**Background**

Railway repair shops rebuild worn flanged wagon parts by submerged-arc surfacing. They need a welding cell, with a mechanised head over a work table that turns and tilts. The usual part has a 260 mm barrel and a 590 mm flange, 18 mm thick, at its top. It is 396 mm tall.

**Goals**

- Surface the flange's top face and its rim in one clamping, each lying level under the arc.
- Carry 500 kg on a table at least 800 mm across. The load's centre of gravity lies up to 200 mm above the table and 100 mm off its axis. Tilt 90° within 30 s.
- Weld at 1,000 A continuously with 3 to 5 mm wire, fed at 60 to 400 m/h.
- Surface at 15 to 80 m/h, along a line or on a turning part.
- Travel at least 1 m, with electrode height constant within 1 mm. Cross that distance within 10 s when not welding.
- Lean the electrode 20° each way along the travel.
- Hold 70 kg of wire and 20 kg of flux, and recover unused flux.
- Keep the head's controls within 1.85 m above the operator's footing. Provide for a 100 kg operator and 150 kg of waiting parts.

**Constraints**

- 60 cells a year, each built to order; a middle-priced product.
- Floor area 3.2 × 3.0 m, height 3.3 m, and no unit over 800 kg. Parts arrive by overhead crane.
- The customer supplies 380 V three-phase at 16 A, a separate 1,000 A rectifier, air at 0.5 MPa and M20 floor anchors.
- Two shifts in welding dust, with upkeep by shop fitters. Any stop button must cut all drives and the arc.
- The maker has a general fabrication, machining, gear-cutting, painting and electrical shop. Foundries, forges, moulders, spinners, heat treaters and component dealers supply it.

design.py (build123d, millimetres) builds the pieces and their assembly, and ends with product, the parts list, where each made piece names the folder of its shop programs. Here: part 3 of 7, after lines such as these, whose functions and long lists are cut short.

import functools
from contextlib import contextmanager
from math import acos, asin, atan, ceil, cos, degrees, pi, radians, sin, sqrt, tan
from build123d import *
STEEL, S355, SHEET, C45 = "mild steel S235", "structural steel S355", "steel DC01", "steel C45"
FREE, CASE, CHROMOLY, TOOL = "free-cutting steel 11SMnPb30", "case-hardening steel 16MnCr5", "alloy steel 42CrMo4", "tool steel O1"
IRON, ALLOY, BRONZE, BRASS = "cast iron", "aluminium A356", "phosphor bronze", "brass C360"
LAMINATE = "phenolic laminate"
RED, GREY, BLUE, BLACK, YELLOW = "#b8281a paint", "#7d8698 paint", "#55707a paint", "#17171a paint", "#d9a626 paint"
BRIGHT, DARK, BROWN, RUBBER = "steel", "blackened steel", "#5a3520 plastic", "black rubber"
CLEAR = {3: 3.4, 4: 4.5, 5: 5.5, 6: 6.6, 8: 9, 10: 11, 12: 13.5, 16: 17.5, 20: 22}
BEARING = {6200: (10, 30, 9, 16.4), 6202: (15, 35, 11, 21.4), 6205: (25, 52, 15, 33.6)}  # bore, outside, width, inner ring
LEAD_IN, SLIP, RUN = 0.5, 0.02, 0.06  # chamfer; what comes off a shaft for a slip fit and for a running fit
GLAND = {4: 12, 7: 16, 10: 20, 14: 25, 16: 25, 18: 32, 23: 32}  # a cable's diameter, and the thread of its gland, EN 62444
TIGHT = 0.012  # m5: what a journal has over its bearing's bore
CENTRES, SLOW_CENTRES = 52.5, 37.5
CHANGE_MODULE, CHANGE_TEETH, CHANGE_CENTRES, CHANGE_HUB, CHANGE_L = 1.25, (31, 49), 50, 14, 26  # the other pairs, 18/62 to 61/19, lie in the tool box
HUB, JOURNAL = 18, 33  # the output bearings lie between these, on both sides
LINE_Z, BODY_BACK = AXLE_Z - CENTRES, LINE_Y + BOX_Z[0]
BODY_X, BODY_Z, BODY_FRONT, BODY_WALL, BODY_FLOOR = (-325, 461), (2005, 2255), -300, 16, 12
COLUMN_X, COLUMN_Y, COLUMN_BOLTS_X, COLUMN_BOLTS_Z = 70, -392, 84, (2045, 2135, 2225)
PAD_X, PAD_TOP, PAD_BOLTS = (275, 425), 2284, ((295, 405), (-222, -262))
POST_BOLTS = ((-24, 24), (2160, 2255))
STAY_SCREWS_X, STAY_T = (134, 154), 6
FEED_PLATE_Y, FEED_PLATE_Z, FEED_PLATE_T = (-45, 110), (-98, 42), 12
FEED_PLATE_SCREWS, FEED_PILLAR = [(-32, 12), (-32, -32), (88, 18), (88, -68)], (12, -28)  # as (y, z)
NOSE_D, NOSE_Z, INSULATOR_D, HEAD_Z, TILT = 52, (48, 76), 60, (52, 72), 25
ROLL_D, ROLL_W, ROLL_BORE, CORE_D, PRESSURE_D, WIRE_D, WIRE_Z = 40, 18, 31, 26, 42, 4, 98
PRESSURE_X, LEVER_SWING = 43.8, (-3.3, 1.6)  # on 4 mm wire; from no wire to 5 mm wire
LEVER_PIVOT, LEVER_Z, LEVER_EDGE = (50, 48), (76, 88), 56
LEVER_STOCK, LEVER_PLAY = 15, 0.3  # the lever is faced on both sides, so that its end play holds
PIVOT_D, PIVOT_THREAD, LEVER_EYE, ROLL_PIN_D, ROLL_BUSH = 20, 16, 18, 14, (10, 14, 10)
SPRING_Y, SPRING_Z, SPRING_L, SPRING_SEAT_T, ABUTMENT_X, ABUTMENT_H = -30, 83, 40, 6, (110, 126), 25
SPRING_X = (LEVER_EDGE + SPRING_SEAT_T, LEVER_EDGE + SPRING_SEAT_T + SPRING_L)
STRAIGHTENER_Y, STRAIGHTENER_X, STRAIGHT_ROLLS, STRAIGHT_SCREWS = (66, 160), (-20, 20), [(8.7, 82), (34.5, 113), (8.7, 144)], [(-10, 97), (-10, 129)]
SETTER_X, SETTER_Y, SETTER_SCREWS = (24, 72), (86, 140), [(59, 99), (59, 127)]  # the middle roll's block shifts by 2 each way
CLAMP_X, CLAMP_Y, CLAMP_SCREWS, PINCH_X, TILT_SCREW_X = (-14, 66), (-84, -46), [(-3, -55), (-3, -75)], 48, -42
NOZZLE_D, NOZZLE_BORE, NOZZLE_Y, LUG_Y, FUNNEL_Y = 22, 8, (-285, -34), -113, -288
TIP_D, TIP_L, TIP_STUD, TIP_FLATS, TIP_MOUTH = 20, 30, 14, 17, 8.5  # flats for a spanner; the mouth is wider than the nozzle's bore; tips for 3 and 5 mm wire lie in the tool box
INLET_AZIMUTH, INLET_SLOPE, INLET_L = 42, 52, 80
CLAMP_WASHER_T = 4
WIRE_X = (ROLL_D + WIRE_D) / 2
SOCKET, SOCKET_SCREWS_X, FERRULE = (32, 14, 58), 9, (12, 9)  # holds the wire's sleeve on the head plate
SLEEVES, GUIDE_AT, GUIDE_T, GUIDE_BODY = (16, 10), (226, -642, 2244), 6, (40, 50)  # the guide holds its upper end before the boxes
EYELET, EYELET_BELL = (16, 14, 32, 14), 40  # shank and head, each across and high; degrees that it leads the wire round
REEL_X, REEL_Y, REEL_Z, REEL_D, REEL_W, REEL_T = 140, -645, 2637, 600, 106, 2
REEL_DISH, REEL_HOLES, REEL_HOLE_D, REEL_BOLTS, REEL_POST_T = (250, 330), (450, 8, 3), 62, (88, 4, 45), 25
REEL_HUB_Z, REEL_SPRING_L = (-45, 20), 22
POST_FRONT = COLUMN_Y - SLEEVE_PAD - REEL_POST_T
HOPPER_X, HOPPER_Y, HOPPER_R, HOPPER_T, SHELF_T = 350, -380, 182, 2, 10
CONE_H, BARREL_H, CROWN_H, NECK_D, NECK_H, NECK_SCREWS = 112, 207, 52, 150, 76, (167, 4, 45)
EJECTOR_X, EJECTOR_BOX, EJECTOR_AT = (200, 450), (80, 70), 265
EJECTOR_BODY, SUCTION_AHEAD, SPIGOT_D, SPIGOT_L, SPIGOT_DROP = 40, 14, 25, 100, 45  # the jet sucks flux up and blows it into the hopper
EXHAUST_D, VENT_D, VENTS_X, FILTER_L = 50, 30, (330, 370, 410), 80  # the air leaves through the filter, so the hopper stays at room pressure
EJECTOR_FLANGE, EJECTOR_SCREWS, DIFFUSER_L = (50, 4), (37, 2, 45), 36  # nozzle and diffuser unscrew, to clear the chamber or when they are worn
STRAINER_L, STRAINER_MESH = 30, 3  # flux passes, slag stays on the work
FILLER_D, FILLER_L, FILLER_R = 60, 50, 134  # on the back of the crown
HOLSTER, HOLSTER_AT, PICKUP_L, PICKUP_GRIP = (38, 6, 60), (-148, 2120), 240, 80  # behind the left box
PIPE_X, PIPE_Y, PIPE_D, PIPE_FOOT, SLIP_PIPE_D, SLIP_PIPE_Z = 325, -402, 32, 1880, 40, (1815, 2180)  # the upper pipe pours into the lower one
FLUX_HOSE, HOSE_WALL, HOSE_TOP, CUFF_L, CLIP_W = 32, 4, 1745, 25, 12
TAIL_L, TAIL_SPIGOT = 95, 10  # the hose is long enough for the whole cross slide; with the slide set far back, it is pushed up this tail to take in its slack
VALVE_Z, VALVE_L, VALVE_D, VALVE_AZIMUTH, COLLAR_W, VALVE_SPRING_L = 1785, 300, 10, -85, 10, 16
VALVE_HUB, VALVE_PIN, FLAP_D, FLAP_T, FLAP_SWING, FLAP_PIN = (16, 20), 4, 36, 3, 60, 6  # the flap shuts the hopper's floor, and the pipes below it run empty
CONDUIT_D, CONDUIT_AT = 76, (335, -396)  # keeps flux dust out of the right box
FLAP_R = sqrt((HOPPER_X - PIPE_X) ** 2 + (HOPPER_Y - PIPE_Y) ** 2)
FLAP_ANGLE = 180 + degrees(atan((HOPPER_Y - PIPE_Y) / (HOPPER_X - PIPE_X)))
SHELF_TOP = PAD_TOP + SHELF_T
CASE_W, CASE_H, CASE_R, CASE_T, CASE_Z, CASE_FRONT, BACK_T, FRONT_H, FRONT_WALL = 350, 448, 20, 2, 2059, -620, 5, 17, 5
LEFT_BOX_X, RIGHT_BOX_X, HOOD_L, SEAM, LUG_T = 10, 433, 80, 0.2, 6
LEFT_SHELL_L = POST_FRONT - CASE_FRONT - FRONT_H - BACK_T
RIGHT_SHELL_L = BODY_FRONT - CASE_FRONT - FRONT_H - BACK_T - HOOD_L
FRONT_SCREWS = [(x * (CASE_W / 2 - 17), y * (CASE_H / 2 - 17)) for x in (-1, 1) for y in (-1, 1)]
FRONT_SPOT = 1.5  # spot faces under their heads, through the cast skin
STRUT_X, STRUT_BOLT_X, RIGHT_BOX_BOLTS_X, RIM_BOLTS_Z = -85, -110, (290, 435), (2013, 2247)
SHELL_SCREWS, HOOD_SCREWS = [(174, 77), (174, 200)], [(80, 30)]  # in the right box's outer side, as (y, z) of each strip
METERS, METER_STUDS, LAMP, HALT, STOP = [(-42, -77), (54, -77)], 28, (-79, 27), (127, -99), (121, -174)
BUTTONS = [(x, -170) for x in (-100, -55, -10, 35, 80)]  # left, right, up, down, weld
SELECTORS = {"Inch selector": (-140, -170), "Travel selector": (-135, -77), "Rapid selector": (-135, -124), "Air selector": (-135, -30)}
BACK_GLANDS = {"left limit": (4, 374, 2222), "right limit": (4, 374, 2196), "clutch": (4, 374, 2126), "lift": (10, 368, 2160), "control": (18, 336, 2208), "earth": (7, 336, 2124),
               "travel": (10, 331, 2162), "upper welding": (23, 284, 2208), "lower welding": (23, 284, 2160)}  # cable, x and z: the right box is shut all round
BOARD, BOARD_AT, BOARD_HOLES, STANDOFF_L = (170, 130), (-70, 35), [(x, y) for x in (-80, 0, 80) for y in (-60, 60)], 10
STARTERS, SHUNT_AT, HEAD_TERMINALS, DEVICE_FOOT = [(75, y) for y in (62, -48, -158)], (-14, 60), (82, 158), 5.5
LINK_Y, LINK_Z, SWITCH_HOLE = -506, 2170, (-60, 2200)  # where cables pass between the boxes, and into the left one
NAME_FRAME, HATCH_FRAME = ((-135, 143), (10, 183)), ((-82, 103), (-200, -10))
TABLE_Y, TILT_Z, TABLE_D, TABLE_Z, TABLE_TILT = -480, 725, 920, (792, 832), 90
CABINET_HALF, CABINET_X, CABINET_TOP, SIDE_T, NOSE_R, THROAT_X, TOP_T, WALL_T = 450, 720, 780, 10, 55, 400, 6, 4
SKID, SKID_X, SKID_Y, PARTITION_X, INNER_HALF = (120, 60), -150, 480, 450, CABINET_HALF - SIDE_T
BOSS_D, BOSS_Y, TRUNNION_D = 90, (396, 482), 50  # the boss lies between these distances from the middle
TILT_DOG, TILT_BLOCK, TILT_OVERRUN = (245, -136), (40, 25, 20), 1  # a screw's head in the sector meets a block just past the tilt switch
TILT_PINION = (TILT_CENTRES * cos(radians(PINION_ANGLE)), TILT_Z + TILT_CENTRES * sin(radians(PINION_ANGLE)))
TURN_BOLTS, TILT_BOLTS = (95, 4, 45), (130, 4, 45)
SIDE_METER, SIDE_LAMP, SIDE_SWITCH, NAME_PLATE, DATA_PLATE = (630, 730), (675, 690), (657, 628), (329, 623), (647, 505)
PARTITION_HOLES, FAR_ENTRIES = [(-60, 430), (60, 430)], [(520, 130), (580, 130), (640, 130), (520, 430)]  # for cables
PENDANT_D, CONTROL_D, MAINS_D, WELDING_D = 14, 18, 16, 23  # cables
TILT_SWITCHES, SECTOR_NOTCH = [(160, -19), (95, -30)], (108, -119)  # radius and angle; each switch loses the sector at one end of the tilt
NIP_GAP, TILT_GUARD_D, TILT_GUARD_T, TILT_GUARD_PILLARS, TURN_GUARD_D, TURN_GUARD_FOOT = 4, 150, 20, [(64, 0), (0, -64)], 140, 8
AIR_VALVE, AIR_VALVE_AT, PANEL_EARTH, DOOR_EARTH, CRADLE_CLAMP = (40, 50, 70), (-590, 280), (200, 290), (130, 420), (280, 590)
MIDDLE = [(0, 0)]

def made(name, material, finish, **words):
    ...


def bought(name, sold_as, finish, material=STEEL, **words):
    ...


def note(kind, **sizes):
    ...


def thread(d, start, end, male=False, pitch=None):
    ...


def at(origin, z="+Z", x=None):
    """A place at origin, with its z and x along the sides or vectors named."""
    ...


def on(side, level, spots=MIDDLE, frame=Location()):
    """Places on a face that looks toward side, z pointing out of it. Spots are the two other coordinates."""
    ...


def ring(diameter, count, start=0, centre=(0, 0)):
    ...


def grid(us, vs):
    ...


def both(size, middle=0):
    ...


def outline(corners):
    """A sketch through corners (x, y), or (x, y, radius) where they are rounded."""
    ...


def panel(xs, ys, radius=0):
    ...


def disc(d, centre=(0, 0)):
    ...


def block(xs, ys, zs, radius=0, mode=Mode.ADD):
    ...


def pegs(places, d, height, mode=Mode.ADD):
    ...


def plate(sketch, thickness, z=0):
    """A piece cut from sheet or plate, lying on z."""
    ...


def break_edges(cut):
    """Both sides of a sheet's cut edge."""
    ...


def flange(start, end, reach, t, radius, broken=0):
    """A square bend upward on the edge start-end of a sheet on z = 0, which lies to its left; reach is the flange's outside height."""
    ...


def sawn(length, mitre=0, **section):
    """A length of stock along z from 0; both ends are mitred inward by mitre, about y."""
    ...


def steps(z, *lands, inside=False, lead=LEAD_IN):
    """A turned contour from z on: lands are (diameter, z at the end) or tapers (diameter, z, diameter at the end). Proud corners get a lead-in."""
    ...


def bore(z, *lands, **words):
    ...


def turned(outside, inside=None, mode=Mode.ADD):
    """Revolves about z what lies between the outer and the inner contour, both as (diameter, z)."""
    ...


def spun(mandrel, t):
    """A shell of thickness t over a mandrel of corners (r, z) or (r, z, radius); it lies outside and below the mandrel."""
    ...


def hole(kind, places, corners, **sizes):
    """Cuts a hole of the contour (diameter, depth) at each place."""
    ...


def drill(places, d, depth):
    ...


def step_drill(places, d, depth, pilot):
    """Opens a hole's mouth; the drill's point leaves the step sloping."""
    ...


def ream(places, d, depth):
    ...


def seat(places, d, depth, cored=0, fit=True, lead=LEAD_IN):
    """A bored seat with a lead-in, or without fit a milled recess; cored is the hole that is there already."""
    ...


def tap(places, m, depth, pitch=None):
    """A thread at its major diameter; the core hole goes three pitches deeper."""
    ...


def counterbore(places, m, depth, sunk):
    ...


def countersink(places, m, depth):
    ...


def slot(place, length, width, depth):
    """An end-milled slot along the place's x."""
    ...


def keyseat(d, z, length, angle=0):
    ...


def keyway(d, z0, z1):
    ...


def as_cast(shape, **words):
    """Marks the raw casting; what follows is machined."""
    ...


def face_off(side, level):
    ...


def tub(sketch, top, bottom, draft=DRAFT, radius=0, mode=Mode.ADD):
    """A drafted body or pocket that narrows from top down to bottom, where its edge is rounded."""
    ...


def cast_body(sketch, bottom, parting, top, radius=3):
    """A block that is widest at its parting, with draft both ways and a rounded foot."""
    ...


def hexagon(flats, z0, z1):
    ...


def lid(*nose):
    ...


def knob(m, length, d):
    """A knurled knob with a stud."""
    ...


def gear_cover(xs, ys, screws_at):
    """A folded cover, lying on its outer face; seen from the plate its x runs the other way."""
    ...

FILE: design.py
@made("Feed shaft", C45, BRIGHT)
def make_feed_shaft():
    with BuildPart() as p:
        turned(steps(0.5 - JOURNAL, (25 + TIGHT, JOURNAL), (30, WIRE_Z - 12), (16 - SLIP, WIRE_Z + 11.5)))
        keyseat(25, 0, 28)
        keyseat(16, WIRE_Z, 20)
        tap(on("-Z", 0.5 - JOURNAL), 8, 17)
        tap(on("+Z", WIRE_Z + 11.5), 6, 12)
    return p.part


@made("Feed nose", IRON, RED)
def make_feed_nose():
    with BuildPart() as p:
        lid((70, NOSE_Z[0]), (NOSE_D + 0.06, NOSE_Z[1]))
    return p.part


@made("Feed end plate", STEEL, RED)
def make_feed_end_plate():
    with BuildPart() as p:
        plate(panel(FEED_PLATE_Y, FEED_PLATE_Z, 3), FEED_PLATE_T)
        seat(on("+Z", FEED_PLATE_T, [(CENTRES, 0), (CENTRES, -CHANGE_CENTRES)]), 30, FEED_PLATE_T)
        countersink(on("+Z", FEED_PLATE_T, FEED_PLATE_SCREWS), 6, FEED_PLATE_T)  # the largest change gear passes over them
        tap(on("+Z", FEED_PLATE_T, [FEED_PILLAR]), 6, FEED_PLATE_T)
    return p.part


@made("Feed gear cover", SHEET, RED)
def make_feed_gear_cover():
    with BuildPart() as p:
        gear_cover(FEED_PLATE_Y, FEED_PLATE_Z, [FEED_PILLAR])
    return p.part


@made("Tilt insulator", LAMINATE, BROWN)
def make_tilt_insulator():
    with BuildPart() as p:
        turned(steps(0, (66, 4), (INSULATOR_D - SLIP, 13.5)), bore(0, (NOSE_D, 13.5)))
    return p.part


@made("Roll hub", FREE, BRIGHT)
def make_roll_hub():
    with BuildPart() as p:
        turned(steps(-12, (CORE_D - 0.1, 12)), bore(-12, (16, 12)))
        keyway(16, -12, 12)
    return p.part


@made("Roll insulator", LAMINATE, BROWN)
def make_roll_insulator():
    with BuildPart() as p:
        turned(steps(-12, (36, -ROLL_W / 2), (ROLL_BORE - 0.1, 12)), bore(-12, (CORE_D, 12)))  # keeps the welding current out of the gearbox
    return p.part


def grooved(d, width, depth):
    """The outside of a roll with a groove of 90 degrees for the wire."""
    half = width / 2
    return [(d - 1, -half), (d, 0.5 - half), (d, -depth - 0.5), (d - 2 * depth, -0.5), (d - 2 * depth, 0.5), (d, depth + 0.5), (d, half - 0.5), (d - 1, half)]


@made("Feed roll", TOOL, BRIGHT)
def make_feed_roll():
    with BuildPart() as p:
        turned(steps(-ROLL_W / 2, (ROLL_D, ROLL_W / 2)), bore(-ROLL_W / 2, (ROLL_BORE, ROLL_W / 2)))
        note("knurl", d=ROLL_D, length=ROLL_W, depth=0.3)  # it bites the wire
    return p.part


PRESSURE_BORE, ROLL_JOURNAL = BEARING[6200][1] - 0.012, BEARING[6200][0] + 0.004  # M7 and k5 for two sealed bearings 6200


@made("Pressure roll", TOOL, BRIGHT)
def make_pressure_roll():
    with BuildPart() as p:
        turned(grooved(PRESSURE_D, ROLL_W, 1.5), bore(-ROLL_W / 2, (PRESSURE_BORE, ROLL_W / 2)))
    return p.part


@made("Roll pin", CHROMOLY, BRIGHT)
def make_roll_pin():
    end = WIRE_Z + ROLL_W / 2 - 0.5
    with BuildPart() as p:
        turned(steps(LEVER_Z[0], (ROLL_PIN_D + 0.05, LEVER_Z[1]), (16, WIRE_Z - ROLL_W / 2), (ROLL_JOURNAL, end)))
        tap(on("+Z", end), 5, 10)
    return p.part


@made("Straightening roll", TOOL, BRIGHT)
def make_straightening_roll():
    with BuildPart() as p:
        turned(grooved(26.5, 11.8, 2.3), bore(-5.9, (ROLL_BUSH[1], 5.9)))
    return p.part


@bought("Roll bush", "oil-filled sintered bronze bush ISO 2795 10 x 14 x 10", "bronze", "sintered bronze")
def make_roll_bush():
    d, outside, length = ROLL_BUSH
    with BuildPart() as p:
        turned(steps(-length / 2, (outside + 0.04, length / 2), lead=0.3), bore(-length / 2, (d, length / 2), lead=0))
    return p.part


def shoulder_screw(d, length, m, thread_l, head, head_l):
    """ISO 7379; the shoulder stands on z = 0."""
    turned(steps(-thread_l, (m, 0), (d - 0.04, length), (head, length + head_l), lead=0.3))
    extrude(Pos(0, 0, length + head_l) * outline(ring(0.58 * d, 6)), 0.55 * head_l, dir=(0, 0, -1), mode=Mode.SUBTRACT)


@bought("Shoulder screw 12", "shoulder screw ISO 7379 10 x 12", BRIGHT, threads=[thread(8, (0, 0, 0), (0, 0, -13), True)])
def make_shoulder_screw_12():
    with BuildPart() as p:
        shoulder_screw(10, 12, 8, 13, 16, 7)
    return p.part


@bought("Shoulder screw 16", "shoulder screw ISO 7379 20 x 16", BRIGHT, threads=[thread(PIVOT_THREAD, (0, 0, 0), (0, 0, -22), True)])
def make_shoulder_screw_16():
    with BuildPart() as p:
        shoulder_screw(PIVOT_D, 16, PIVOT_THREAD, 22, 30, 14)
    return p.part


ABUTMENT_SCREWS = grid([sum(ABUTMENT_X) / 2], both(14, SPRING_Y))


@made("Head plate", STEEL, RED)
def make_head_plate():
    t, x0, x1 = HEAD_Z[1] - HEAD_Z[0], STRAIGHTENER_X[0], SETTER_X[1]
    ear, (low, high) = TILT_SCREW_X - 12, both(26, SPRING_Y)
    with BuildPart() as p:
        plate(outline([(CLAMP_X[0], CLAMP_Y[0], 5), (CLAMP_X[1], CLAMP_Y[0], 5), (CLAMP_X[1], low, 5), (ABUTMENT_X[1] + 2, low, 5), (ABUTMENT_X[1] + 2, high, 5), (x1, high, 12),
                       (x1, STRAIGHTENER_Y[1], 10), (x0 - 6, STRAIGHTENER_Y[1], 10), (x0 - 6, 40, 10), (-33, 24), (ear, 24, 4), (ear, -24, 4), (-36, -24, 4), (CLAMP_X[0] - 8, -40, 10)]), t)
        seat(on("+Z", t), INSULATOR_D, t)
        tap(on("+Z", t, [LEVER_PIVOT]), PIVOT_THREAD, t)
        tap(on("+Z", t, ABUTMENT_SCREWS + SETTER_SCREWS), 8, t)
        tap(on("+Z", t, STRAIGHT_SCREWS + CLAMP_SCREWS), 6, t)
        tap(on("+Y", STRAIGHTENER_Y[1], grid(both(SOCKET_SCREWS_X, WIRE_X), [t / 2])), 6, 13)
        slot(at((sum(SPRING_X) / 2 - 2, SPRING_Y, t)), SPRING_L + 28, 18, 3)  # room for the spring
        drill(on("+Y", 24, [(TILT_SCREW_X, t / 2)]), CLEAR[8], 24)
        tap(on("-Y", -24, [(TILT_SCREW_X, t / 2)]), 8, 24)
        slit(at((ear, 0, t / 2), "+Y", "+X"), -ear - INSULATOR_D / 2 + 1, t)
    return p.part


def slit(place, depth, length):
    """A saw cut 2 wide in the place's xy plane, from its origin along x."""
    note("slit", place=place, depth=depth, length=length, width=2)
    with Locations(place):
        Box(depth, length, 2, align=(Align.MIN, Align.CENTER, Align.CENTER), mode=Mode.SUBTRACT)


@made("Straightener body", STEEL, RED)
def make_straightener_body():
    t = WIRE_Z - 6 - HEAD_Z[1]
    with BuildPart() as p:
        plate(panel(STRAIGHTENER_X, STRAIGHTENER_Y, 8), t)
        tap(on("+Z", t, STRAIGHT_ROLLS[::2]), 8, t)
        drill(on("+Z", t, STRAIGHT_SCREWS), CLEAR[6], t)
    return p.part


@made("Setting block", STEEL, RED)
def make_setting_block():
    t = WIRE_Z - 6 - HEAD_Z[1]
    with BuildPart() as p:
        plate(panel(SETTER_X, SETTER_Y, 8), t)
        tap(on("+Z", t, STRAIGHT_ROLLS[1:2]), 8, t)
        drill(on("+Z", t, SETTER_SCREWS), 12, t)
    return p.part


@made("Wire socket", STEEL, RED)
def make_wire_socket():
    """It lies on the head plate's top edge; z runs to the front."""
    (w, high, length), wire = SOCKET, [(0, WIRE_Z - HEAD_Z[0])]
    with BuildPart() as p:
        sawn(length, type="rect", w=w, h=high)
        drill(on("+Y", high / 2, grid(both(SOCKET_SCREWS_X), [(HEAD_Z[1] - HEAD_Z[0]) / 2])), CLEAR[6], high)
        drill(on("+Y", high / 2, wire), WIRE_D + 3, high)
        step_drill(on("+Y", high / 2, wire), FERRULE[0] + 0.1, FERRULE[1], WIRE_D + 3)
        tap(on("+Z", length, [(0, (high - FERRULE[1]) / 2)]), 5, 7)
    return p.part


@bought("Sleeve ferrule", "steel ferrule 12 x 9, crimped on a wire conduit of 10", "zinc steel")
def make_sleeve_ferrule():
    with BuildPart() as p:
        turned(steps(0, FERRULE, lead=0.3), bore(0, (SLEEVES[1] - 4, 1), (SLEEVES[1], FERRULE[1]), lead=0))
    return p.part


@made("Guide bracket", STEEL, RED)
def make_guide_bracket():
    """Welded to the left box's side, it reaches past the box's front."""
    (x, y, _), side, r = GUIDE_AT, LEFT_BOX_X + CASE_W / 2, GUIDE_BODY[0] / 2 + 2
    seam = (CASE_FRONT + FRONT_H + 3, POST_FRONT - 20)
    with BuildPart() as p:
        plate(outline([(side, seam[0]), (x - r, seam[0] - 20, 10), (x - r, y - r, r - 2), (x + r, y - r, r - 2), (x + r, seam[0], 30), (side + 12, seam[1], 6), (side, seam[1])]), GUIDE_T)
        drill(on("+Z", GUIDE_T, [(x, y)]), GLAND[SLEEVES[0]] + 0.5, GUIDE_T)
    return p.part

@made("Wire guide", LAMINATE, BROWN)
def make_wire_guide():
    """It keeps the live wire off the bracket, and is the nut of the gland that grips the sleeve."""
    d, high = GUIDE_BODY
    with BuildPart() as p:
        turned(steps(0, (d, high), lead=1), bore(0, (EYELET[0] + 0.1, high), lead=0))
        tap(on("-Z", 0), GLAND[SLEEVES[0]], 13, 1.5)
    return p.part


@bought("Wire eyelet", "alumina wire guide with a bell mouth, bore 6, shank 16", "#3a3230 plastic", "ceramic", grams=40)
def make_wire_eyelet():
    shank, sunk, head, high = EYELET
    radius = (high + sunk) / sin(radians(EYELET_BELL))
    with BuildPart() as p:
        turned(steps(-sunk, (shank, 0), (head, high)))
        with BuildSketch(Plane.XZ):
            with BuildLine():
                bell = JernArc((WIRE_D / 2 + 1, -sunk), (0, 1), radius, -EYELET_BELL)
                Polyline(bell @ 1, (0, high), (0, -sunk), bell @ 0)
            make_face()
        revolve(axis=Axis.Z, mode=Mode.SUBTRACT)
    return p.part


@bought("Clamp washer", "hardened washer DIN 6340 for M8", DARK, C45)
def make_clamp_washer():
    with BuildPart() as p:
        extrude(disc(23) - disc(8.4), CLAMP_WASHER_T)
    return p.part


@made("Pressure lever", STEEL, RED)
def make_pressure_lever():
    t, (px, py) = LEVER_Z[1] - LEVER_Z[0], LEVER_PIVOT
    with BuildPart() as p:
        plate(outline([(36, SPRING_Y - 12, 6), (LEVER_EDGE, SPRING_Y - 12, 3), (LEVER_EDGE, 12), (px + LEVER_EYE, py - 12, 10),
                       (px + LEVER_EYE, py + LEVER_EYE, 16), (px - LEVER_EYE, py + LEVER_EYE, 16), (30, 12)]), LEVER_STOCK, (t - LEVER_STOCK) / 2)
        face_off("+Z", t)
        face_off("-Z", 0)
        ream(on("+Z", t, [LEVER_PIVOT]), PIVOT_D, t)
        ream(on("+Z", t, [(PRESSURE_X, 0)]), ROLL_PIN_D, t)
        ream(on("+X", LEVER_EDGE, [(SPRING_Y, SPRING_Z - LEVER_Z[0])]), 6, 9)
    return p.part


@made("Lever spacer", BRASS, "brass")
def make_lever_spacer():
    t = LEVER_Z[0] - HEAD_Z[1] - LEVER_PLAY
    with BuildPart() as p:
        turned(steps(0, (PIVOT_D + 12, t)), bore(0, (PIVOT_D + 0.2, t), lead=0))
    return p.part


@made("Spring abutment", STEEL, RED)
def make_spring_abutment():
    with BuildPart() as p:
        sawn(44, type="rect", w=ABUTMENT_X[1] - ABUTMENT_X[0], h=ABUTMENT_H)
        tap(on("+X", 8, [(SPRING_Z - HEAD_Z[1] - ABUTMENT_H / 2, 22)]), 10, 16)
        drill(on("+Y", ABUTMENT_H / 2, grid([0], both(14, 22))), CLEAR[8], ABUTMENT_H)
    return p.part


@made("Pressure spring", "spring steel", BRIGHT)
def make_pressure_spring():
    with BuildPart() as p:
        note("spring", wire=5, outer=25, active_coils=4, free_length=SPRING_L + 5.5, fitted_length=SPRING_L)  # 1,100 N here, 1,750 N on the wire
        extrude(disc(25) - disc(15), SPRING_L)
    return p.part


@made("Spring seat", FREE, BRIGHT)
def make_spring_seat():
    with BuildPart() as p:
        turned(steps(-6, (14.6, 0), (25, SPRING_SEAT_T)))
        drill(on("+Z", SPRING_SEAT_T), 7, 5.5)
    return p.part


@bought("Pressure knob", "knurled knob 45 with M10 x 24 dog-point stud", "#b8281a plastic", "bakelite", threads=[thread(10, (0, 0, 0), (0, 0, -24), True)])
def make_pressure_knob():
    with BuildPart() as p:
        knob(10, 24, 45)
        pegs(on("-Z", -24), 6.5, 5)
    return p.part


@made("Nozzle clamp", STEEL, RED)
def make_nozzle_clamp():
    """z runs up along the nozzle; y points to the head plate."""
    w, high, deep = CLAMP_X[1] - CLAMP_X[0], CLAMP_Y[1] - CLAMP_Y[0], 45
    middle, axis = sum(CLAMP_X) / 2, deep / 2 - (WIRE_Z - HEAD_Z[1])
    with BuildPart() as p:
        sawn(high, type="rect", w=w, h=deep)
        ream(on("+Z", high, [(WIRE_X - middle, axis)]), NOZZLE_D, high)
        drill(on("-Y", -deep / 2, [(x - middle, y - CLAMP_Y[0]) for x, y in CLAMP_SCREWS]), CLEAR[6], deep)
        drill(on("-Y", -deep / 2, [(PINCH_X - middle, high / 2)]), CLEAR[8], deep / 2 + axis)
        tap(on("+Y", deep / 2, [(PINCH_X - middle, high / 2)]), 8, deep / 2 - axis)
        slit(at((w / 2, axis, high / 2), "+Y", "-X"), CLAMP_X[1] - WIRE_X - 9, high)
    return p.part


@made("Nozzle", BRASS, "brass")
def make_nozzle():
    length = NOZZLE_Y[1] - NOZZLE_Y[0]
    with BuildPart() as p:
        sawn(length, type="tube", d=NOZZLE_D, wall=(NOZZLE_D - NOZZLE_BORE) / 2)
        tap(on("-Z", 0), 12, TIP_STUD + 3)
        hole("countersink", on("+Z", length), [(NOZZLE_BORE + 6, 0), (NOZZLE_BORE, 3)], d=NOZZLE_BORE, depth=3, head=NOZZLE_BORE + 6)
    return p.part


@made("Contact tip", "copper", "copper", threads=[thread(12, (0, 0, TIP_STUD), (0, 0, 3.5), True)])
def make_contact_tip():
    contact = WIRE_D + 0.3
    cone = (TIP_MOUTH - contact) / 2 / tan(radians(30))
    with BuildPart() as p:
        turned(steps(-TIP_L, (10, 6 - TIP_L, TIP_D), (TIP_D, 0), (9.5, 3.5), (12, TIP_STUD)), bore(-TIP_L, (contact, TIP_STUD - cone), (contact, TIP_STUD, TIP_MOUTH), lead=0))
        for way in (1, -1):
            slot(at((way * TIP_D / 2, 0, -18), (way, 0, 0), "+Z"), 28, 14, (TIP_D - TIP_FLATS) / 2)
    return p.part


@made("Current block", BRASS, "brass")
def make_current_block():
    with BuildPart() as p:
        sawn(66, type="rect", w=30, h=30)
        drill(on("+Y", 15, [(0, 16)]), NOZZLE_D + 0.1, 30)
        drill(on("+X", 15, [(0, 48)]), CLEAR[16], 30)
    return p.part


@bought("Cable lug", "copper cable lug 150 mm2 for M16", "copper", "copper")
def make_cable_lug():
    with BuildPart() as p:
        extrude(panel((-15, 30), both(15), 6) - disc(17), 5)
        pegs([at((24, 0, 12), "+X")], 24, 32)
    return p.part


FUNNEL_SHOULDER = (24, 51)  # where the inlet enters, as radius and height
INLET_SEAT = Pos(FUNNEL_SHOULDER[0], 0, FUNNEL_SHOULDER[1]) * Rot(0, 90 - INLET_SLOPE, 0)


@made("Flux funnel", BRASS, "#5b4a3c paint")
def make_flux_funnel():
    r, z = FUNNEL_SHOULDER
    shoulder = [(d, z + (r - d / 2) / tan(radians(INLET_SLOPE))) for d in (64, 32)]  # square to the inlet
    with BuildPart() as p:
        turned([(46, 0), (64, 20), *shoulder, (32, 73), (31, 73.5)], bore(0, (42, 47), (NOZZLE_D + 0.1, 73.5), lead=0))
        drill([INLET_SEAT * Pos(0, 0, 1.5)], 18, 22)
        tap(on("-X", -16, [(0, 66)]), 5, 6)
    return p.part


@made("Flux inlet", BRASS, "#5b4a3c paint")
def make_flux_inlet():
    with BuildPart() as p:
        neck = INLET_L - CUFF_L
        turned(steps(-4, (17.9, 0), (20, neck - 18), (20, neck, FLUX_HOSE), (FLUX_HOSE, INLET_L), lead=0.3), bore(-4, (16, neck - 14), (16, INLET_L, FLUX_HOSE - 2), lead=0))
    return p.part

# ---------------------------------------------------------------- wire reel


@made("Reel post", STEEL, RED)
def make_reel_post():
    (x0, x1), (z0, z1) = both(42, COLUMN_X), POST_BOLTS[1]
    with BuildPart() as p:
        plate(outline([(x0, z0 - 22, 10), (x1, z0 - 22, 10), (x1, z1 + 60), (REEL_X + 38, REEL_Z + 38, 30), (REEL_X - 42, REEL_Z + 38, 30), (x0, z1 + 60)]), REEL_POST_T)
        drill(on("+Z", REEL_POST_T, [(COLUMN_X + x, z) for x, z in grid(*POST_BOLTS)]), CLEAR[10], REEL_POST_T)
        ream(on("+Z", REEL_POST_T, [(REEL_X, REEL_Z)]), 25, REEL_POST_T)
    return p.part


REEL_ROOT = REEL_Y - POST_FRONT


@made("Reel axle", C45, DARK, threads=[thread(16, (0, 0, 71), (0, 0, 26), True)])
def make_reel_axle():
    with BuildPart() as p:
        turned(steps(REEL_ROOT - REEL_POST_T + 0.5, (25 - SLIP, REEL_ROOT), (45, REEL_HUB_Z[0]), (34.8, REEL_HUB_Z[1] - 1), (16, 22), (13, 26), (16, 71)))
        tap(on("-Z", REEL_ROOT - REEL_POST_T + 0.5), 8, 17)
    return p.part


@made("Reel hub", LAMINATE, BROWN)
def make_reel_hub():
    with BuildPart() as p:
        turned(steps(REEL_HUB_Z[0], (56, -16), (110, -REEL_T), (49.8, REEL_HUB_Z[1])), bore(REEL_HUB_Z[0], (35, REEL_HUB_Z[1])))
        drill(on("+Z", -REEL_T, ring(*REEL_BOLTS)), CLEAR[8], 16 - REEL_T)
    return p.part


@made("Reel flange", SHEET, RED)
def make_reel_flange():
    face, rim = REEL_W / 2 - REEL_T, REEL_D / 2 - REEL_T
    with BuildPart() as p:
        spun([(25, 0), (REEL_DISH[0] / 2, 0, 8), (REEL_DISH[1] / 2, face, 10), (rim, face, 5), (rim, face + 8)], REEL_T)
        break_edges(p.edges().group_by(Axis.Z)[-1])
        drill(on("+Z", face, ring(*REEL_HOLES[:2])), REEL_HOLE_D, REEL_T)
        drill(on("+Z", 0, ring(*REEL_BOLTS)), CLEAR[8], REEL_T)
    return p.part


@made("Reel spring", "spring steel", BRIGHT)
def make_reel_spring():
    with BuildPart() as p:
        note("spring", wire=3, outer=30, active_coils=3, free_length=36, fitted_length=REEL_SPRING_L)
        extrude(disc(30) - disc(24), REEL_SPRING_L)
    return p.part


# ---------------------------------------------------------------- flux gear


def flap_stops():
    """Where the two pins stand that the flap meets, shut and open."""
    beside = 2 * degrees(asin((FLAP_D + FLAP_PIN) / 4 / FLAP_R))
    return [ring(2 * FLAP_R, 1, angle, (HOPPER_X, HOPPER_Y))[0] for angle in (FLAP_ANGLE - beside, FLAP_ANGLE + FLAP_SWING + beside)]


@made("Hopper shelf", STEEL, RED)
def make_hopper_shelf():
    with BuildPart() as p:
        plate(panel(PAD_X, (HOPPER_Y - 78, BODY_BACK - 8), 30), SHELF_T)
        drill(on("+Z", SHELF_T, grid(*PAD_BOLTS)), CLEAR[10], SHELF_T)
        drill(on("+Z", SHELF_T, [(PIPE_X, PIPE_Y)]), PIPE_D - 4, SHELF_T)
        drill(on("+Z", SHELF_T, [(HOPPER_X, HOPPER_Y)]), VALVE_D + 0.2, SHELF_T)
        ream(on("+Z", SHELF_T, flap_stops()), FLAP_PIN, SHELF_T)
    return p.part


@made("Hopper cone", SHEET, RED)
def make_hopper_cone():
    with BuildPart() as p:
        spun([(56, 0), (67, 0, 6), (HOPPER_R, CONE_H - 12, 8), (HOPPER_R, CONE_H)], HOPPER_T)
    return p.part


@made("Hopper barrel", SHEET, RED)
def make_hopper_barrel():
    with BuildPart() as p:
        note("rolled", radius=HOPPER_R, thickness=HOPPER_T, height=BARREL_H)
        extrude(disc(2 * (HOPPER_R + HOPPER_T)) - disc(2 * HOPPER_R), BARREL_H)
        drill(on("-X", -HOPPER_R - HOPPER_T, [(0, BARREL_H - SPIGOT_DROP)]), SPIGOT_D, 5)
    return p.part


CROWN_FLAT, CROWN_RIM = 94, 16
CROWN_SLOPE = (CROWN_H - CROWN_RIM) / (HOPPER_R - CROWN_FLAT)
FILLER = at((0, FILLER_R, (FILLER_R - CROWN_FLAT) * CROWN_SLOPE), (0, CROWN_SLOPE, -1), "+X")  # on the crown's inside, pointing out


@made("Hopper crown", SHEET, RED)
def make_hopper_crown():
    with BuildPart() as p:
        spun([(NECK_D / 2 - 3, 0), (CROWN_FLAT, 0, 10), (HOPPER_R, CROWN_H - CROWN_RIM, CROWN_RIM), (HOPPER_R, CROWN_H)], HOPPER_T)
        drill([FILLER * Pos(0, 0, HOPPER_T + 1)], FILLER_D, 6)
    return p.part


@made("Filler tube", STEEL, RED)
def make_filler_tube():
    with BuildPart() as p:
        sawn(FILLER_L, type="tube", d=FILLER_D, wall=2)
    return p.part


@made("Suction spigot", STEEL, RED)
def make_suction_spigot():
    with BuildPart() as p:
        sawn(SPIGOT_L, type="tube", d=SPIGOT_D, wall=2)
    return p.part


@bought("Filler cap", "rubber cap for a tube of 60", RUBBER, "rubber EPDM")
def make_filler_cap():
    with BuildPart() as p:
        turned(steps(-18, (FILLER_D + 6, 3)), bore(-18, (FILLER_D - 0.7, 0), (0, 3), lead=0))
    return p.part


@bought("Flux pickup", "flux pickup tube 25 with a grip for 25 mm hose", DARK, grams=320, threads=[thread(SPIGOT_D - 3, (0, 0, -PICKUP_L), (0, 0, 10 - PICKUP_L), False, 1)])
def make_flux_pickup():
    with BuildPart() as p:
        turned(steps(-PICKUP_L, (SPIGOT_D, 0), (32, PICKUP_GRIP)), bore(-PICKUP_L, (SPIGOT_D - 3, PICKUP_GRIP), lead=0))
    return p.part


@bought("Slag strainer", "screw-in suction strainer 25, M22 x 1, with 3 mm holes", BRIGHT, "stainless steel 304", threads=[thread(SPIGOT_D - 3, (0, 0, 8), (0, 0, 0), True, 1)])
def make_slag_strainer():
    with BuildPart() as p:
        turned(steps(-STRAINER_L, (SPIGOT_D, 0), (SPIGOT_D - 3, 8)), bore(-STRAINER_L, (0, 1.5 - STRAINER_L), (SPIGOT_D - 3, -3), (SPIGOT_D - 6, 8), lead=0))
        drill(on("-Z", -STRAINER_L, MIDDLE + ring(8.4, 6) + ring(16.8, 12)), STRAINER_MESH, 2)
        drill([Rot(0, 0, 24 * k + 12 * row) * at((SPIGOT_D / 2, 0, 5 + 4 * row - STRAINER_L), "+X") for k, row in grid(range(15), range(4))], STRAINER_MESH, 2)
    return p.part


@made("Pickup holster", STEEL, RED)
def make_pickup_holster():
    d, wall, length = HOLSTER
    with BuildPart() as p:
        sawn(length, type="tube", d=d, wall=wall)
    return p.part


@made("Crown ring", STEEL, RED)
def make_crown_ring():
    with BuildPart() as p:
        plate(disc(180) - disc(NECK_D - 6), 8)
        tap(on("+Z", 8, ring(*NECK_SCREWS)), 5, 8)
    return p.part


@bought("Filter bag", "pleated dust filter 140 x 80 on a wire cage, with sealing rim", "grey fabric", "fabric", grams=180)
def make_filter_bag():
    with BuildPart() as p:
        turned([(120, -FILTER_L), (140, 0), (180, 0), (180, 1)], [(0, -FILTER_L), (0, 1 - FILTER_L), (118, 1 - FILTER_L), (138, 1)])
        drill(on("+Z", 1, ring(*NECK_SCREWS)), CLEAR[5], 1)
    return p.part


@made("Neck ring", STEEL, RED)
def make_neck_ring():
    with BuildPart() as p:
        plate(disc(180) - disc(NECK_D - 8), 4)
        drill(on("+Z", 4, ring(*NECK_SCREWS)), CLEAR[5], 4)
    return p.part


@made("Hopper neck", STEEL, RED)
def make_hopper_neck():
    with BuildPart() as p:
        sawn(NECK_H, type="tube", d=NECK_D, wall=3)
    return p.part


@made("Neck lid", STEEL, RED)
def make_neck_lid():
    with BuildPart() as p:
        plate(disc(NECK_D) - disc(EXHAUST_D), 3)
    return p.part


@made("Ejector box", STEEL, RED)
def make_ejector_box():
    w, h = EJECTOR_BOX
    with BuildPart() as p:
        sawn(EJECTOR_X[1] - EJECTOR_X[0], type="box", w=w, h=h, wall=3, r=5)
        drill(on("-Y", -h / 2, [(0, HOPPER_X - EJECTOR_X[0])]), EXHAUST_D, 3)
        drill(on("+X", w / 2, [(0, x - EJECTOR_X[0]) for x in VENTS_X]), VENT_D, 3)
        for side, level in (("+X", w / 2), ("-X", -w / 2)):
            drill(on(side, level, [(0, EJECTOR_AT - EJECTOR_X[0])]), 22, 3)
            drill(on(side, level, ring(*EJECTOR_SCREWS, (0, EJECTOR_AT - EJECTOR_X[0]))), CLEAR[5], 3)
    return p.part


@made("Ejector end", STEEL, RED)
def make_ejector_end():
    with BuildPart() as p:
        plate(panel(both(EJECTOR_BOX[0] / 2), both(EJECTOR_BOX[1] / 2), 5), 3)
    return p.part


@made("Suction end", STEEL, RED)
def make_suction_end():
    with BuildPart() as p:
        plate(panel(both(EJECTOR_BOX[0] / 2), both(EJECTOR_BOX[1] / 2), 5), 3)
        drill(on("+Z", 3, [(-SUCTION_AHEAD, 0)]), SPIGOT_D + 0.4, 3)
    return p.part


EJECTOR_TAPS = [(x, -y) for x, y in ring(*EJECTOR_SCREWS)]


@made("Ejector body", STEEL, RED)
def make_ejector_body():
    """The suction chamber between nozzle and diffuser; z runs with the jet."""
    length = EJECTOR_BOX[0] - 6
    with BuildPart() as p:
        sawn(length, type="rect", w=EJECTOR_BODY, h=EJECTOR_BODY)
        drill(on("+Z", length), 22, length)
        drill(on("-X", -EJECTOR_BODY / 2, [(0, length / 2 - SUCTION_AHEAD)]), SPIGOT_D - 5, EJECTOR_BODY / 2)
        tap(on("-Z", 0, EJECTOR_TAPS) + on("+Z", length, EJECTOR_TAPS), 5, 11)
    return p.part


@made("Ejector nozzle", STEEL, RED)
def make_ejector_nozzle():
    with BuildPart() as p:
        turned(steps(-34, (8, -18, 21.7), (21.7, 0), EJECTOR_FLANGE, (27, 16)))
        tap(on("+Z", 16), 20.955, 13, 1.814)  # G1/2
        drill(on("-Z", -34), 3, 33)
        drill(on("+Z", EJECTOR_FLANGE[1], ring(*EJECTOR_SCREWS)), CLEAR[5], EJECTOR_FLANGE[1])
    return p.part


@made("Ejector diffuser", TOOL, DARK)
def make_ejector_diffuser():
    """Hardened right through, against the flux."""
    with BuildPart() as p:
        turned(steps(-40, (21.7, 0), EJECTOR_FLANGE, (SPIGOT_D, DIFFUSER_L)), [(17, -40), (11, -32), (11, -6), (21, DIFFUSER_L)])
        drill(on("+Z", EJECTOR_FLANGE[1], EJECTOR_TAPS), CLEAR[5], EJECTOR_FLANGE[1])
    return p.part


@bought("Air elbow", "hose elbow G1/2 for 9 mm hose", DARK, "brass C360", threads=[thread(20.955, (0, 0, 0), (0, 0, -10), True, 1.814)])
def make_air_elbow():
    with BuildPart() as p:
        turned(steps(-10, (20.955, 0), (24, 26)), bore(-10, (8, 18), (0, 26), lead=0))
        pegs([at((0, 0, 14), "+X")], 14, 42)
        drill([at((42, 0, 14), "+X")], 7, 42)
    return p.part


@made("Flux pipe", STEEL, RED)
def make_flux_pipe():
    with BuildPart() as p:
        sawn(PAD_TOP - PIPE_FOOT, type="tube", d=PIPE_D, wall=2)
    return p.part


@made("Sliding pipe", STEEL, RED)
def make_sliding_pipe():
    with BuildPart() as p:
        sawn(SLIP_PIPE_Z[1] - SLIP_PIPE_Z[0], type="tube", d=SLIP_PIPE_D, wall=2)
    return p.part


@made("Hose tail", STEEL, RED)
def make_hose_tail():
    way = FLUX_HOSE - 4
    with BuildPart() as p:
        turned(steps(-TAIL_L, (FLUX_HOSE, 0), (SLIP_PIPE_D - 4.2, TAIL_SPIGOT)), bore(-TAIL_L, (way, 0), (way, TAIL_SPIGOT, SLIP_PIPE_D - 6), lead=0))
    return p.part


@bought("Pipe wiper", "wiper cap for telescoping tubes of 40 and 32", RUBBER, "rubber NBR")
def make_pipe_wiper():
    with BuildPart() as p:
        turned(steps(-12, (SLIP_PIPE_D + 5, 3)), bore(-12, (SLIP_PIPE_D - 0.5, 0), (PIPE_D, 3), lead=0))
    return p.part


@made("Flux conduit", STEEL, RED)
def make_flux_conduit():
    with BuildPart() as p:
        sawn(CASE_H - 2 * CASE_T, type="tube", d=CONDUIT_D, wall=2)
    return p.part


@made("Pipe stay", STEEL, RED)
def make_pipe_stay():
    with BuildPart() as p:
        plate(panel((STAY_SCREWS_X[0] - 10, PIPE_X - 5), both(14, PIPE_Y), 4) - disc(SLIP_PIPE_D, (PIPE_X, PIPE_Y)), STAY_T)
        tap(on("+Z", STAY_T, grid(STAY_SCREWS_X, [PIPE_Y])), 6, STAY_T)
    return p.part


VALVE_FOOT = VALVE_Z - VALVE_HUB[1] / 2


@made("Valve rod", S355, DARK)
def make_valve_rod():
    with BuildPart() as p:
        sawn(SHELF_TOP + FLAP_T - VALVE_FOOT, type="round", d=VALVE_D)
        ream(on("+Y", VALVE_D / 2, [(0, VALVE_HUB[1] / 2)]), VALVE_PIN, VALVE_D)
    return p.part


@made("Valve hub", S355, DARK)
def make_valve_hub():
    w, high = VALVE_HUB
    with BuildPart() as p:
        sawn(high, type="rect", w=w, h=w)
        drill(on("+Z", high), VALVE_D + 0.1, high)
        ream(on("+Y", w / 2, [(0, high / 2)]), VALVE_PIN, w)
    return p.part


@made("Valve lever", S355, DARK)
def make_valve_lever():
    with BuildPart() as p:
        sawn(VALVE_L, type="round", d=VALVE_D)
        tap(on("+Z", VALVE_L), 5, 10)
    return p.part


@made("Valve flap", STEEL, DARK)
def make_valve_flap():
    with BuildPart() as p:
        plate(disc(VALVE_D + 12) + panel((0, FLAP_R), both(7)) + disc(FLAP_D, (FLAP_R, 0)), FLAP_T)
        drill(on("+Z", FLAP_T), VALVE_D + 0.1, FLAP_T)
    return p.part


@made("Valve spring", "spring steel", BRIGHT)
def make_valve_spring():
    with BuildPart() as p:
        note("spring", wire=1.4, outer=14, active_coils=4, free_length=24, fitted_length=VALVE_SPRING_L)  # its drag keeps the flap set
        extrude(disc(14) - disc(11.2), VALVE_SPRING_L)
    return p.part


@bought("Set collar", "set collar DIN 705 A 10", DARK, threads=[thread(5, (VALVE_D, 0, COLLAR_W / 2), (VALVE_D / 2, 0, COLLAR_W / 2))])
def make_set_collar():
    with BuildPart() as p:
        turned(steps(0, (2 * VALVE_D, COLLAR_W)), bore(0, (VALVE_D + 0.05, COLLAR_W), lead=0))
        drill(on("+X", VALVE_D, [(0, COLLAR_W / 2)]), 5, 6)
    return p.part


@bought("Valve knob", "knurled knob 20 with M5 x 8 stud", "black plastic", "bakelite", threads=[thread(5, (0, 0, 0), (0, 0, -8), True)])
def make_valve_knob():
    with BuildPart() as p:
        knob(5, 8, 20)
    return p.part


# ---------------------------------------------------------------- control boxes


def case_outline(inset=0):
    return panel(both(CASE_W / 2 - inset), both(CASE_H / 2 - inset), max(CASE_R - inset, 2))


def case_shell(length):
    """A strip rolled round the four corners, and welded at a seam in its left side."""
    note("wrapped", size=(CASE_W, CASE_H, length), thickness=CASE_T, radius=CASE_R - CASE_T, gap=SEAM)
    extrude(case_outline() - case_outline(CASE_T) - panel((-CASE_W, 0), both(SEAM / 2)), length)


def left_of(x, z):
    return (x - LEFT_BOX_X, z - CASE_Z)


def right_of(x, z):
    return (x - RIGHT_BOX_X, z - CASE_Z)


LEFT_GLANDS, WELDING_GLANDS, MOTOR_GLANDS = [(-85, 50)], [(-83, 28), (-36, 28)], [(-128, 28)]  # in the floor, as (x, z)


@made("Left shell", SHEET, RED)
def make_left_shell():
    with BuildPart() as p:
        case_shell(LEFT_SHELL_L)
        drill(on("-Y", -CASE_H / 2, LEFT_GLANDS), GLAND[10] + 0.5, CASE_T)
        drill(on("+X", CASE_W / 2, [(LINK_Z - CASE_Z, POST_FRONT - BACK_T - LINK_Y)]), 30, CASE_T)
    return p.part


@made("Right shell", SHEET, RED)
def make_right_shell():
    pipe, rod = [[(x - RIGHT_BOX_X, BODY_FRONT - BACK_T - y)] for x, y in ((PIPE_X, PIPE_Y), (HOPPER_X, HOPPER_Y))]
    with BuildPart() as p:
        case_shell(RIGHT_SHELL_L)
        drill(on("+Y", CASE_H / 2, pipe), PIPE_D + 4, CASE_T)
        drill(on("+Y", CASE_H / 2, rod), 2 * VALVE_D + 4, CASE_T)
        drill(on("-Y", -CASE_H / 2, pipe), SLIP_PIPE_D + 8, CASE_T)
        drill(on("-Y", -CASE_H / 2, rod), VALVE_D + 1, CASE_T)
        drill(on("-Y", -CASE_H / 2, WELDING_GLANDS), GLAND[WELDING_D] + 0.5, CASE_T)
        drill(on("-Y", -CASE_H / 2, MOTOR_GLANDS), GLAND[10] + 0.5, CASE_T)
        drill(on("-X", -CASE_W / 2, [(LINK_Z - CASE_Z, BODY_FRONT - BACK_T - LINK_Y)]), 30, CASE_T)
        drill(on("+X", CASE_W / 2, SHELL_SCREWS), CLEAR[6], CASE_T)
    return p.part


@made("Right hood", SHEET, RED)
def make_right_hood():
    with BuildPart() as p:
        case_shell(HOOD_L)
        drill(on("+X", CASE_W / 2, HOOD_SCREWS), CLEAR[6], CASE_T)
    return p.part


@made("Corner lug", STEEL, RED)
def make_corner_lug():
    x, y = CASE_W / 2 - CASE_T, CASE_H / 2 - CASE_T
    with BuildPart() as p:
        plate(outline([(x, y, CASE_R - CASE_T), (x - 46, y), (x - 46, y - 6), (x - 6, y - 46), (x, y - 46)]), LUG_T)
        tap(on("+Z", LUG_T, FRONT_SCREWS[-1:]), 5, LUG_T)
    return p.part


def device_holes(size, spots):
    """Where the two screws of each device on a panel stand."""
    return [(x + way * (size[0] / 2 - 8), y + way * (size[1] / 2 + 6)) for x, y in spots for way in (-1, 1)]


@made("Left back", STEEL, RED)
def make_left_back():
    with BuildPart() as p:
        plate(case_outline(), BACK_T)
        drill(on("+Z", BACK_T, [left_of(COLUMN_X + x, z) for x, z in grid(*POST_BOLTS)]), CLEAR[10], BACK_T)
        drill(on("+Z", BACK_T, [left_of(STRUT_BOLT_X, z) for z in RIM_BOLTS_Z]), CLEAR[8], BACK_T)
        drill(on("+Z", BACK_T, [left_of(*SWITCH_HOLE)]), 22, BACK_T)
        drill(on("+Z", BACK_T, [(BOARD_AT[0] + x, BOARD_AT[1] + y) for x, y in BOARD_HOLES]), CLEAR[3], BACK_T)
    return p.part


STARTER, SHUNT, TERMINALS = (100, 84, 90), (60, 165, 36), (130, 44, 40)


@made("Right back", STEEL, RED)
def make_right_back():
    with BuildPart() as p:
        plate(case_outline(), BACK_T)
        for d, *spot in BACK_GLANDS.values():
            drill(on("+Z", BACK_T, [right_of(*spot)]), GLAND[d] + 0.5, BACK_T)
        drill(on("+Z", BACK_T, [right_of(*spot) for spot in grid(RIGHT_BOX_BOLTS_X, RIM_BOLTS_Z)]), CLEAR[8], BACK_T)
        tap(on("+Z", BACK_T, device_holes(STARTER, STARTERS) + device_holes(SHUNT, [SHUNT_AT]) + device_holes(TERMINALS, [HEAD_TERMINALS])), 4, BACK_T)
    return p.part


@made("Box strut", STEEL, RED)
def make_box_strut():
    """A folded channel from the carriage to the left box: x runs to the front, y up."""
    length, t, (z0, z1) = BODY_FRONT - POST_FRONT, 4, (RIM_BOLTS_Z[0] - 14, RIM_BOLTS_Z[1] + 8)
    with BuildPart() as p:
        plate(panel((2 * t, length - 2 * t), (z0, z1 + 6)), t)
        flange((length - 2 * t, z0), (length - 2 * t, z1 + 6), 42, t, t)
        flange((2 * t, z1 + 6), (2 * t, z0), 42, t, t)
        for side, level in (("-X", 0), ("+X", length)):
            drill(on(side, level, grid(RIM_BOLTS_Z, [STRUT_X - STRUT_BOLT_X])), CLEAR[8], t)
    return p.part


def case_front():
    """A shallow cast lid, lying on its face: its x runs against the box's."""
    cast_body(case_outline(), 0, FRONT_WALL - 0.5, FRONT_H, 4)
    x, y, cut = CASE_W / 2 - FRONT_WALL - 1, CASE_H / 2 - FRONT_WALL - 1, 34
    corners = [(x, y - cut), (x - cut, y), (cut - x, y), (-x, y - cut), (-x, cut - y), (cut - x, -y), (x - cut, -y), (x, cut - y)]
    tub(outline([(*c, 10) for c in corners]), FRONT_H, FRONT_WALL, 3, 3, Mode.SUBTRACT)


def from_behind(spots):
    return [(-x, y) for x, y in spots]


def meter_studs(spots):
    return [(x + way * METER_STUDS, y + way * METER_STUDS) for x, y in spots for way in (-1, 1)]


@made("Left front", ALLOY, BLACK)
def make_left_front():
    with BuildPart() as p:
        case_front()
        as_cast(p.part, parting=FRONT_WALL - 0.5)
        counterbore(on("-Z", 0, FRONT_SCREWS), 5, FRONT_H, FRONT_SPOT)
        drill(on("-Z", 0, from_behind(METERS)), 60, FRONT_WALL)
        drill(on("-Z", 0, from_behind(meter_studs(METERS))), CLEAR[4], FRONT_WALL)
        drill(on("-Z", 0, from_behind([LAMP, HALT, STOP, *BUTTONS, *SELECTORS.values()])), 22.5, FRONT_WALL)
    return p.part


@made("Right front", ALLOY, BLACK)
def make_right_front():
    with BuildPart() as p:
        case_front()
        for (x0, x1), ys in (NAME_FRAME, HATCH_FRAME):
            tub(panel((-x1, -x0), ys, 12), 0, -3, 15)
            with Locations((0, 0, -3)):
                add(Solid.extrude_taper(panel((8 - x1, -8 - x0), (ys[0] + 8, ys[1] - 8), 6), (0, 0, 3), 15), mode=Mode.SUBTRACT)
        as_cast(p.part, parting=FRONT_WALL - 0.5)
        counterbore(on("-Z", 0, FRONT_SCREWS), 5, FRONT_H, FRONT_SPOT)
    return p.part


def meter():
    block(both(36), both(36), (0, 12), 3)
    block(both(31), (-14, 31), (11, 12), 2, Mode.SUBTRACT)
    pegs(on("-Z", 0), 58, 42)
    pegs(on("-Z", 0, meter_studs(MIDDLE)), 4, 16)
    pegs(on("-Z", -42, grid(both(14), [0])), 6, 10)


METER_THREADS = [thread(4, (*spot, 0), (*spot, -16), True) for spot in meter_studs(MIDDLE)]


@bought("Ammeter", "moving-coil ammeter 72 x 72, 1200 A on a 75 mV shunt", "white plastic", "ABS", grams=180, threads=METER_THREADS)
def make_ammeter():
    with BuildPart() as p:
        meter()
    return p.part


@bought("Voltmeter", "moving-coil voltmeter 72 x 72, 75 V", "white plastic", "ABS", grams=180, threads=METER_THREADS)
def make_voltmeter():
    with BuildPart() as p:
        meter()
    return p.part


def operator(*head):
    """A 22 mm panel device: the panel's face lies on z = 0."""
    turned(steps(-48, (20, -18), (22, 0), (29, 4), *head, lead=0.8))


PANEL_THREAD = [thread(22, (0, 0, 0), (0, 0, -18), True, 1.5)]


@bought("Black button", "push button 22 mm, 24 V 2 A, one make contact", "black plastic", "ABS", grams=40, threads=PANEL_THREAD)
def make_black_button():
    with BuildPart() as p:
        operator((22, 10))
    return p.part


@bought("Red button", "push button 22 mm, 24 V 2 A, one break contact", "red plastic", "ABS", grams=40, threads=PANEL_THREAD)
def make_red_button():
    with BuildPart() as p:
        operator((24, 12))
    return p.part


def selector():
    operator((22, 8))
    block(both(3), both(11), (8, 20), 2)


@bought("Inch selector", "selector switch 22 mm, 24 V 2 A, three positions, springs to the middle", "black plastic", "ABS", grams=50, threads=PANEL_THREAD)
def make_inch_selector():
    with BuildPart() as p:
        selector()
    return p.part


@bought("Travel selector", "selector switch 22 mm, 24 V 2 A, three positions, latching", "black plastic", "ABS", grams=50, threads=PANEL_THREAD)
def make_travel_selector():
    with BuildPart() as p:
        selector()
    return p.part


TWO_WAY = "selector switch 22 mm, 24 V 2 A, two positions, latching"


@bought("Rapid selector", TWO_WAY, "black plastic", "ABS", grams=50, threads=PANEL_THREAD)
def make_rapid_selector():
    with BuildPart() as p:
        selector()
    return p.part


@bought("Air selector", TWO_WAY + ", for the ejector", "black plastic", "ABS", grams=50, threads=PANEL_THREAD)
def make_air_selector():
    with BuildPart() as p:
        selector()
    return p.part


@bought("Stop button", "latching emergency stop 22 mm, 24 V 2 A, two break contacts", "red plastic", "ABS", grams=60, threads=PANEL_THREAD)
def make_stop_button():
    with BuildPart() as p:
        operator((18, 14), (40, 22), (40, 28, 26))
    return p.part


@bought("Signal lamp", "LED signal lamp 22 mm, 24 V 20 mA", "#e8e2c0 plastic", "PC", grams=25, threads=PANEL_THREAD)
def make_signal_lamp():
    with BuildPart() as p:
        operator((20, 10), (20, 14, 12))
    return p.part


@bought("Ring nut", "ring nut M22 x 1.5", "black plastic", "PA6", threads=[thread(22, (0, 0, 0), (0, 0, 6), False, 1.5)])
def make_ring_nut():
    with BuildPart() as p:
        turned(steps(0, (29, 6)), bore(0, (22, 6), lead=0))
    return p.part


def device(size):
    """Switchgear on a foot with two screw holes; it has a ledge of terminals at each end."""
    w, h, deep = size
    block(both(w / 2), both(h / 2 + 12), (0, DEVICE_FOOT))
    block(both(w / 2), both(h / 2), (DEVICE_FOOT, 0.65 * deep), 2)
    block(both(w / 2), both(0.3 * h), (0.65 * deep, deep), 2)
    count = max(int(w // 16), 1)
    pegs(on("+Z", 0.65 * deep - 3, grid([16 * (k - (count - 1) / 2) for k in range(count)], both(0.4 * h))), min(7, 0.15 * h), 3, Mode.SUBTRACT)
    drill(on("+Z", DEVICE_FOOT, device_holes(size, MIDDLE)), CLEAR[4], DEVICE_FOOT)


@bought("Motor starter", "reversing contactor pair 380 V 9 A with overload relay, 24 V coils", "grey plastic", "PA6 V0", grams=950)
def make_motor_starter():
    with BuildPart() as p:
        device(STARTER)
    return p.part

@bought("Shunt", "shunt 1200 A 75 mV on an insulating base", "brass", "brass C360", grams=1400)
def make_shunt():
    with BuildPart() as p:
        device(SHUNT)
    return p.part


@bought("Terminal strip", "two-tier terminal strip, 32 ways, 500 V 24 A", "grey plastic", "PA6 V0", grams=220)
def make_terminal_strip():
    with BuildPart() as p:
        device(TERMINALS)
    return p.part


@made("Relay board", "FR4", "green")
def make_relay_board():
    with BuildPart() as p:
        extrude(panel(both(BOARD[0] / 2), both(BOARD[1] / 2)), 1.6)
        drill(on("+Z", 1.6, BOARD_HOLES), 3.2, 1.6)
    return p.part


@bought("Board standoff", "hexagon spacer M3 x 10, female", "brass", "brass C360", threads=[thread(3, (0, 0, 0), (0, 0, STANDOFF_L))])
def make_board_standoff():
    with BuildPart() as p:
        hexagon(5.5, 0, STANDOFF_L)
        drill(on("+Z", STANDOFF_L), 3, STANDOFF_L)
    return p.part

# ---------------------------------------------------------------- positioner cabinet

SLANT = TILT_Z - NOSE_R * sqrt(2)  # x + z along the side plates' slanted edge


def sector_point(radius, angle):
    return (radius * cos(radians(angle)), radius * sin(radians(angle)))


TILT_SWITCH_SPOTS = [(x, TILT_Z + z) for x, z in (sector_point(*spot) for spot in TILT_SWITCHES)]


def side_plate():
    plate(outline([(CABINET_X, SKID[1]), (CABINET_X, CABINET_TOP), (SLANT - CABINET_TOP, CABINET_TOP, NOSE_R), (THROAT_X, SLANT - THROAT_X, 40), (THROAT_X, SKID[1])]), SIDE_T)
    break_edges(edges())
    drill(on("+Z", SIDE_T, [(0, TILT_Z)]), BOSS_D + 0.4, SIDE_T)


@made("Near side plate", STEEL, GREY)
def make_near_side_plate():
    with BuildPart() as p:
        side_plate()
        drill(on("+Z", SIDE_T, [SIDE_METER]), 46.5, SIDE_T)
        drill(on("+Z", SIDE_T, [SIDE_LAMP, SIDE_SWITCH]), 22.5, SIDE_T)
    return p.part


@made("Far side plate", STEEL, GREY)
def make_far_side_plate():
    with BuildPart() as p:
        side_plate()
        drill(on("+Z", SIDE_T, [TILT_PINION]), 100.4, SIDE_T)
        drill(on("+Z", SIDE_T, ring(*TILT_BOLTS, TILT_PINION)), CLEAR[10], SIDE_T)
        for spot, d in zip(FAR_ENTRIES, (36, GLAND[CONTROL_D] + 0.5, GLAND[MAINS_D] + 0.5, 36)):
            drill(on("+Z", SIDE_T, [spot]), d, SIDE_T)
        tap(on("+Z", SIDE_T, TILT_SWITCH_SPOTS), 12, SIDE_T, 1)
        tap(on("+Z", SIDE_T, TILT_GUARD_PILLARS, Pos(*TILT_PINION)), 6, SIDE_T)
        tap(on("+Z", SIDE_T, from_behind(device_holes(AIR_VALVE, [AIR_VALVE_AT]))), 4, SIDE_T)
    return p.part


@made("Tilt stop", STEEL, GREY)
def make_tilt_stop():
    length, w, h = TILT_BLOCK
    with BuildPart() as p:
        sawn(length, type="rect", w=w, h=h)
    return p.part


EDGE_BAR_L = 520


@made("Edge bar", STEEL, GREY)
def make_edge_bar():
    with BuildPart() as p:
        sawn(EDGE_BAR_L, type="rect", w=10, h=30)
    return p.part


@made("Boss rib", STEEL, GREY)
def make_boss_rib():
    with BuildPart() as p:
        plate(outline([(0, 0), (170, 0), (170, 4), (0, 28)]), 10)
    return p.part
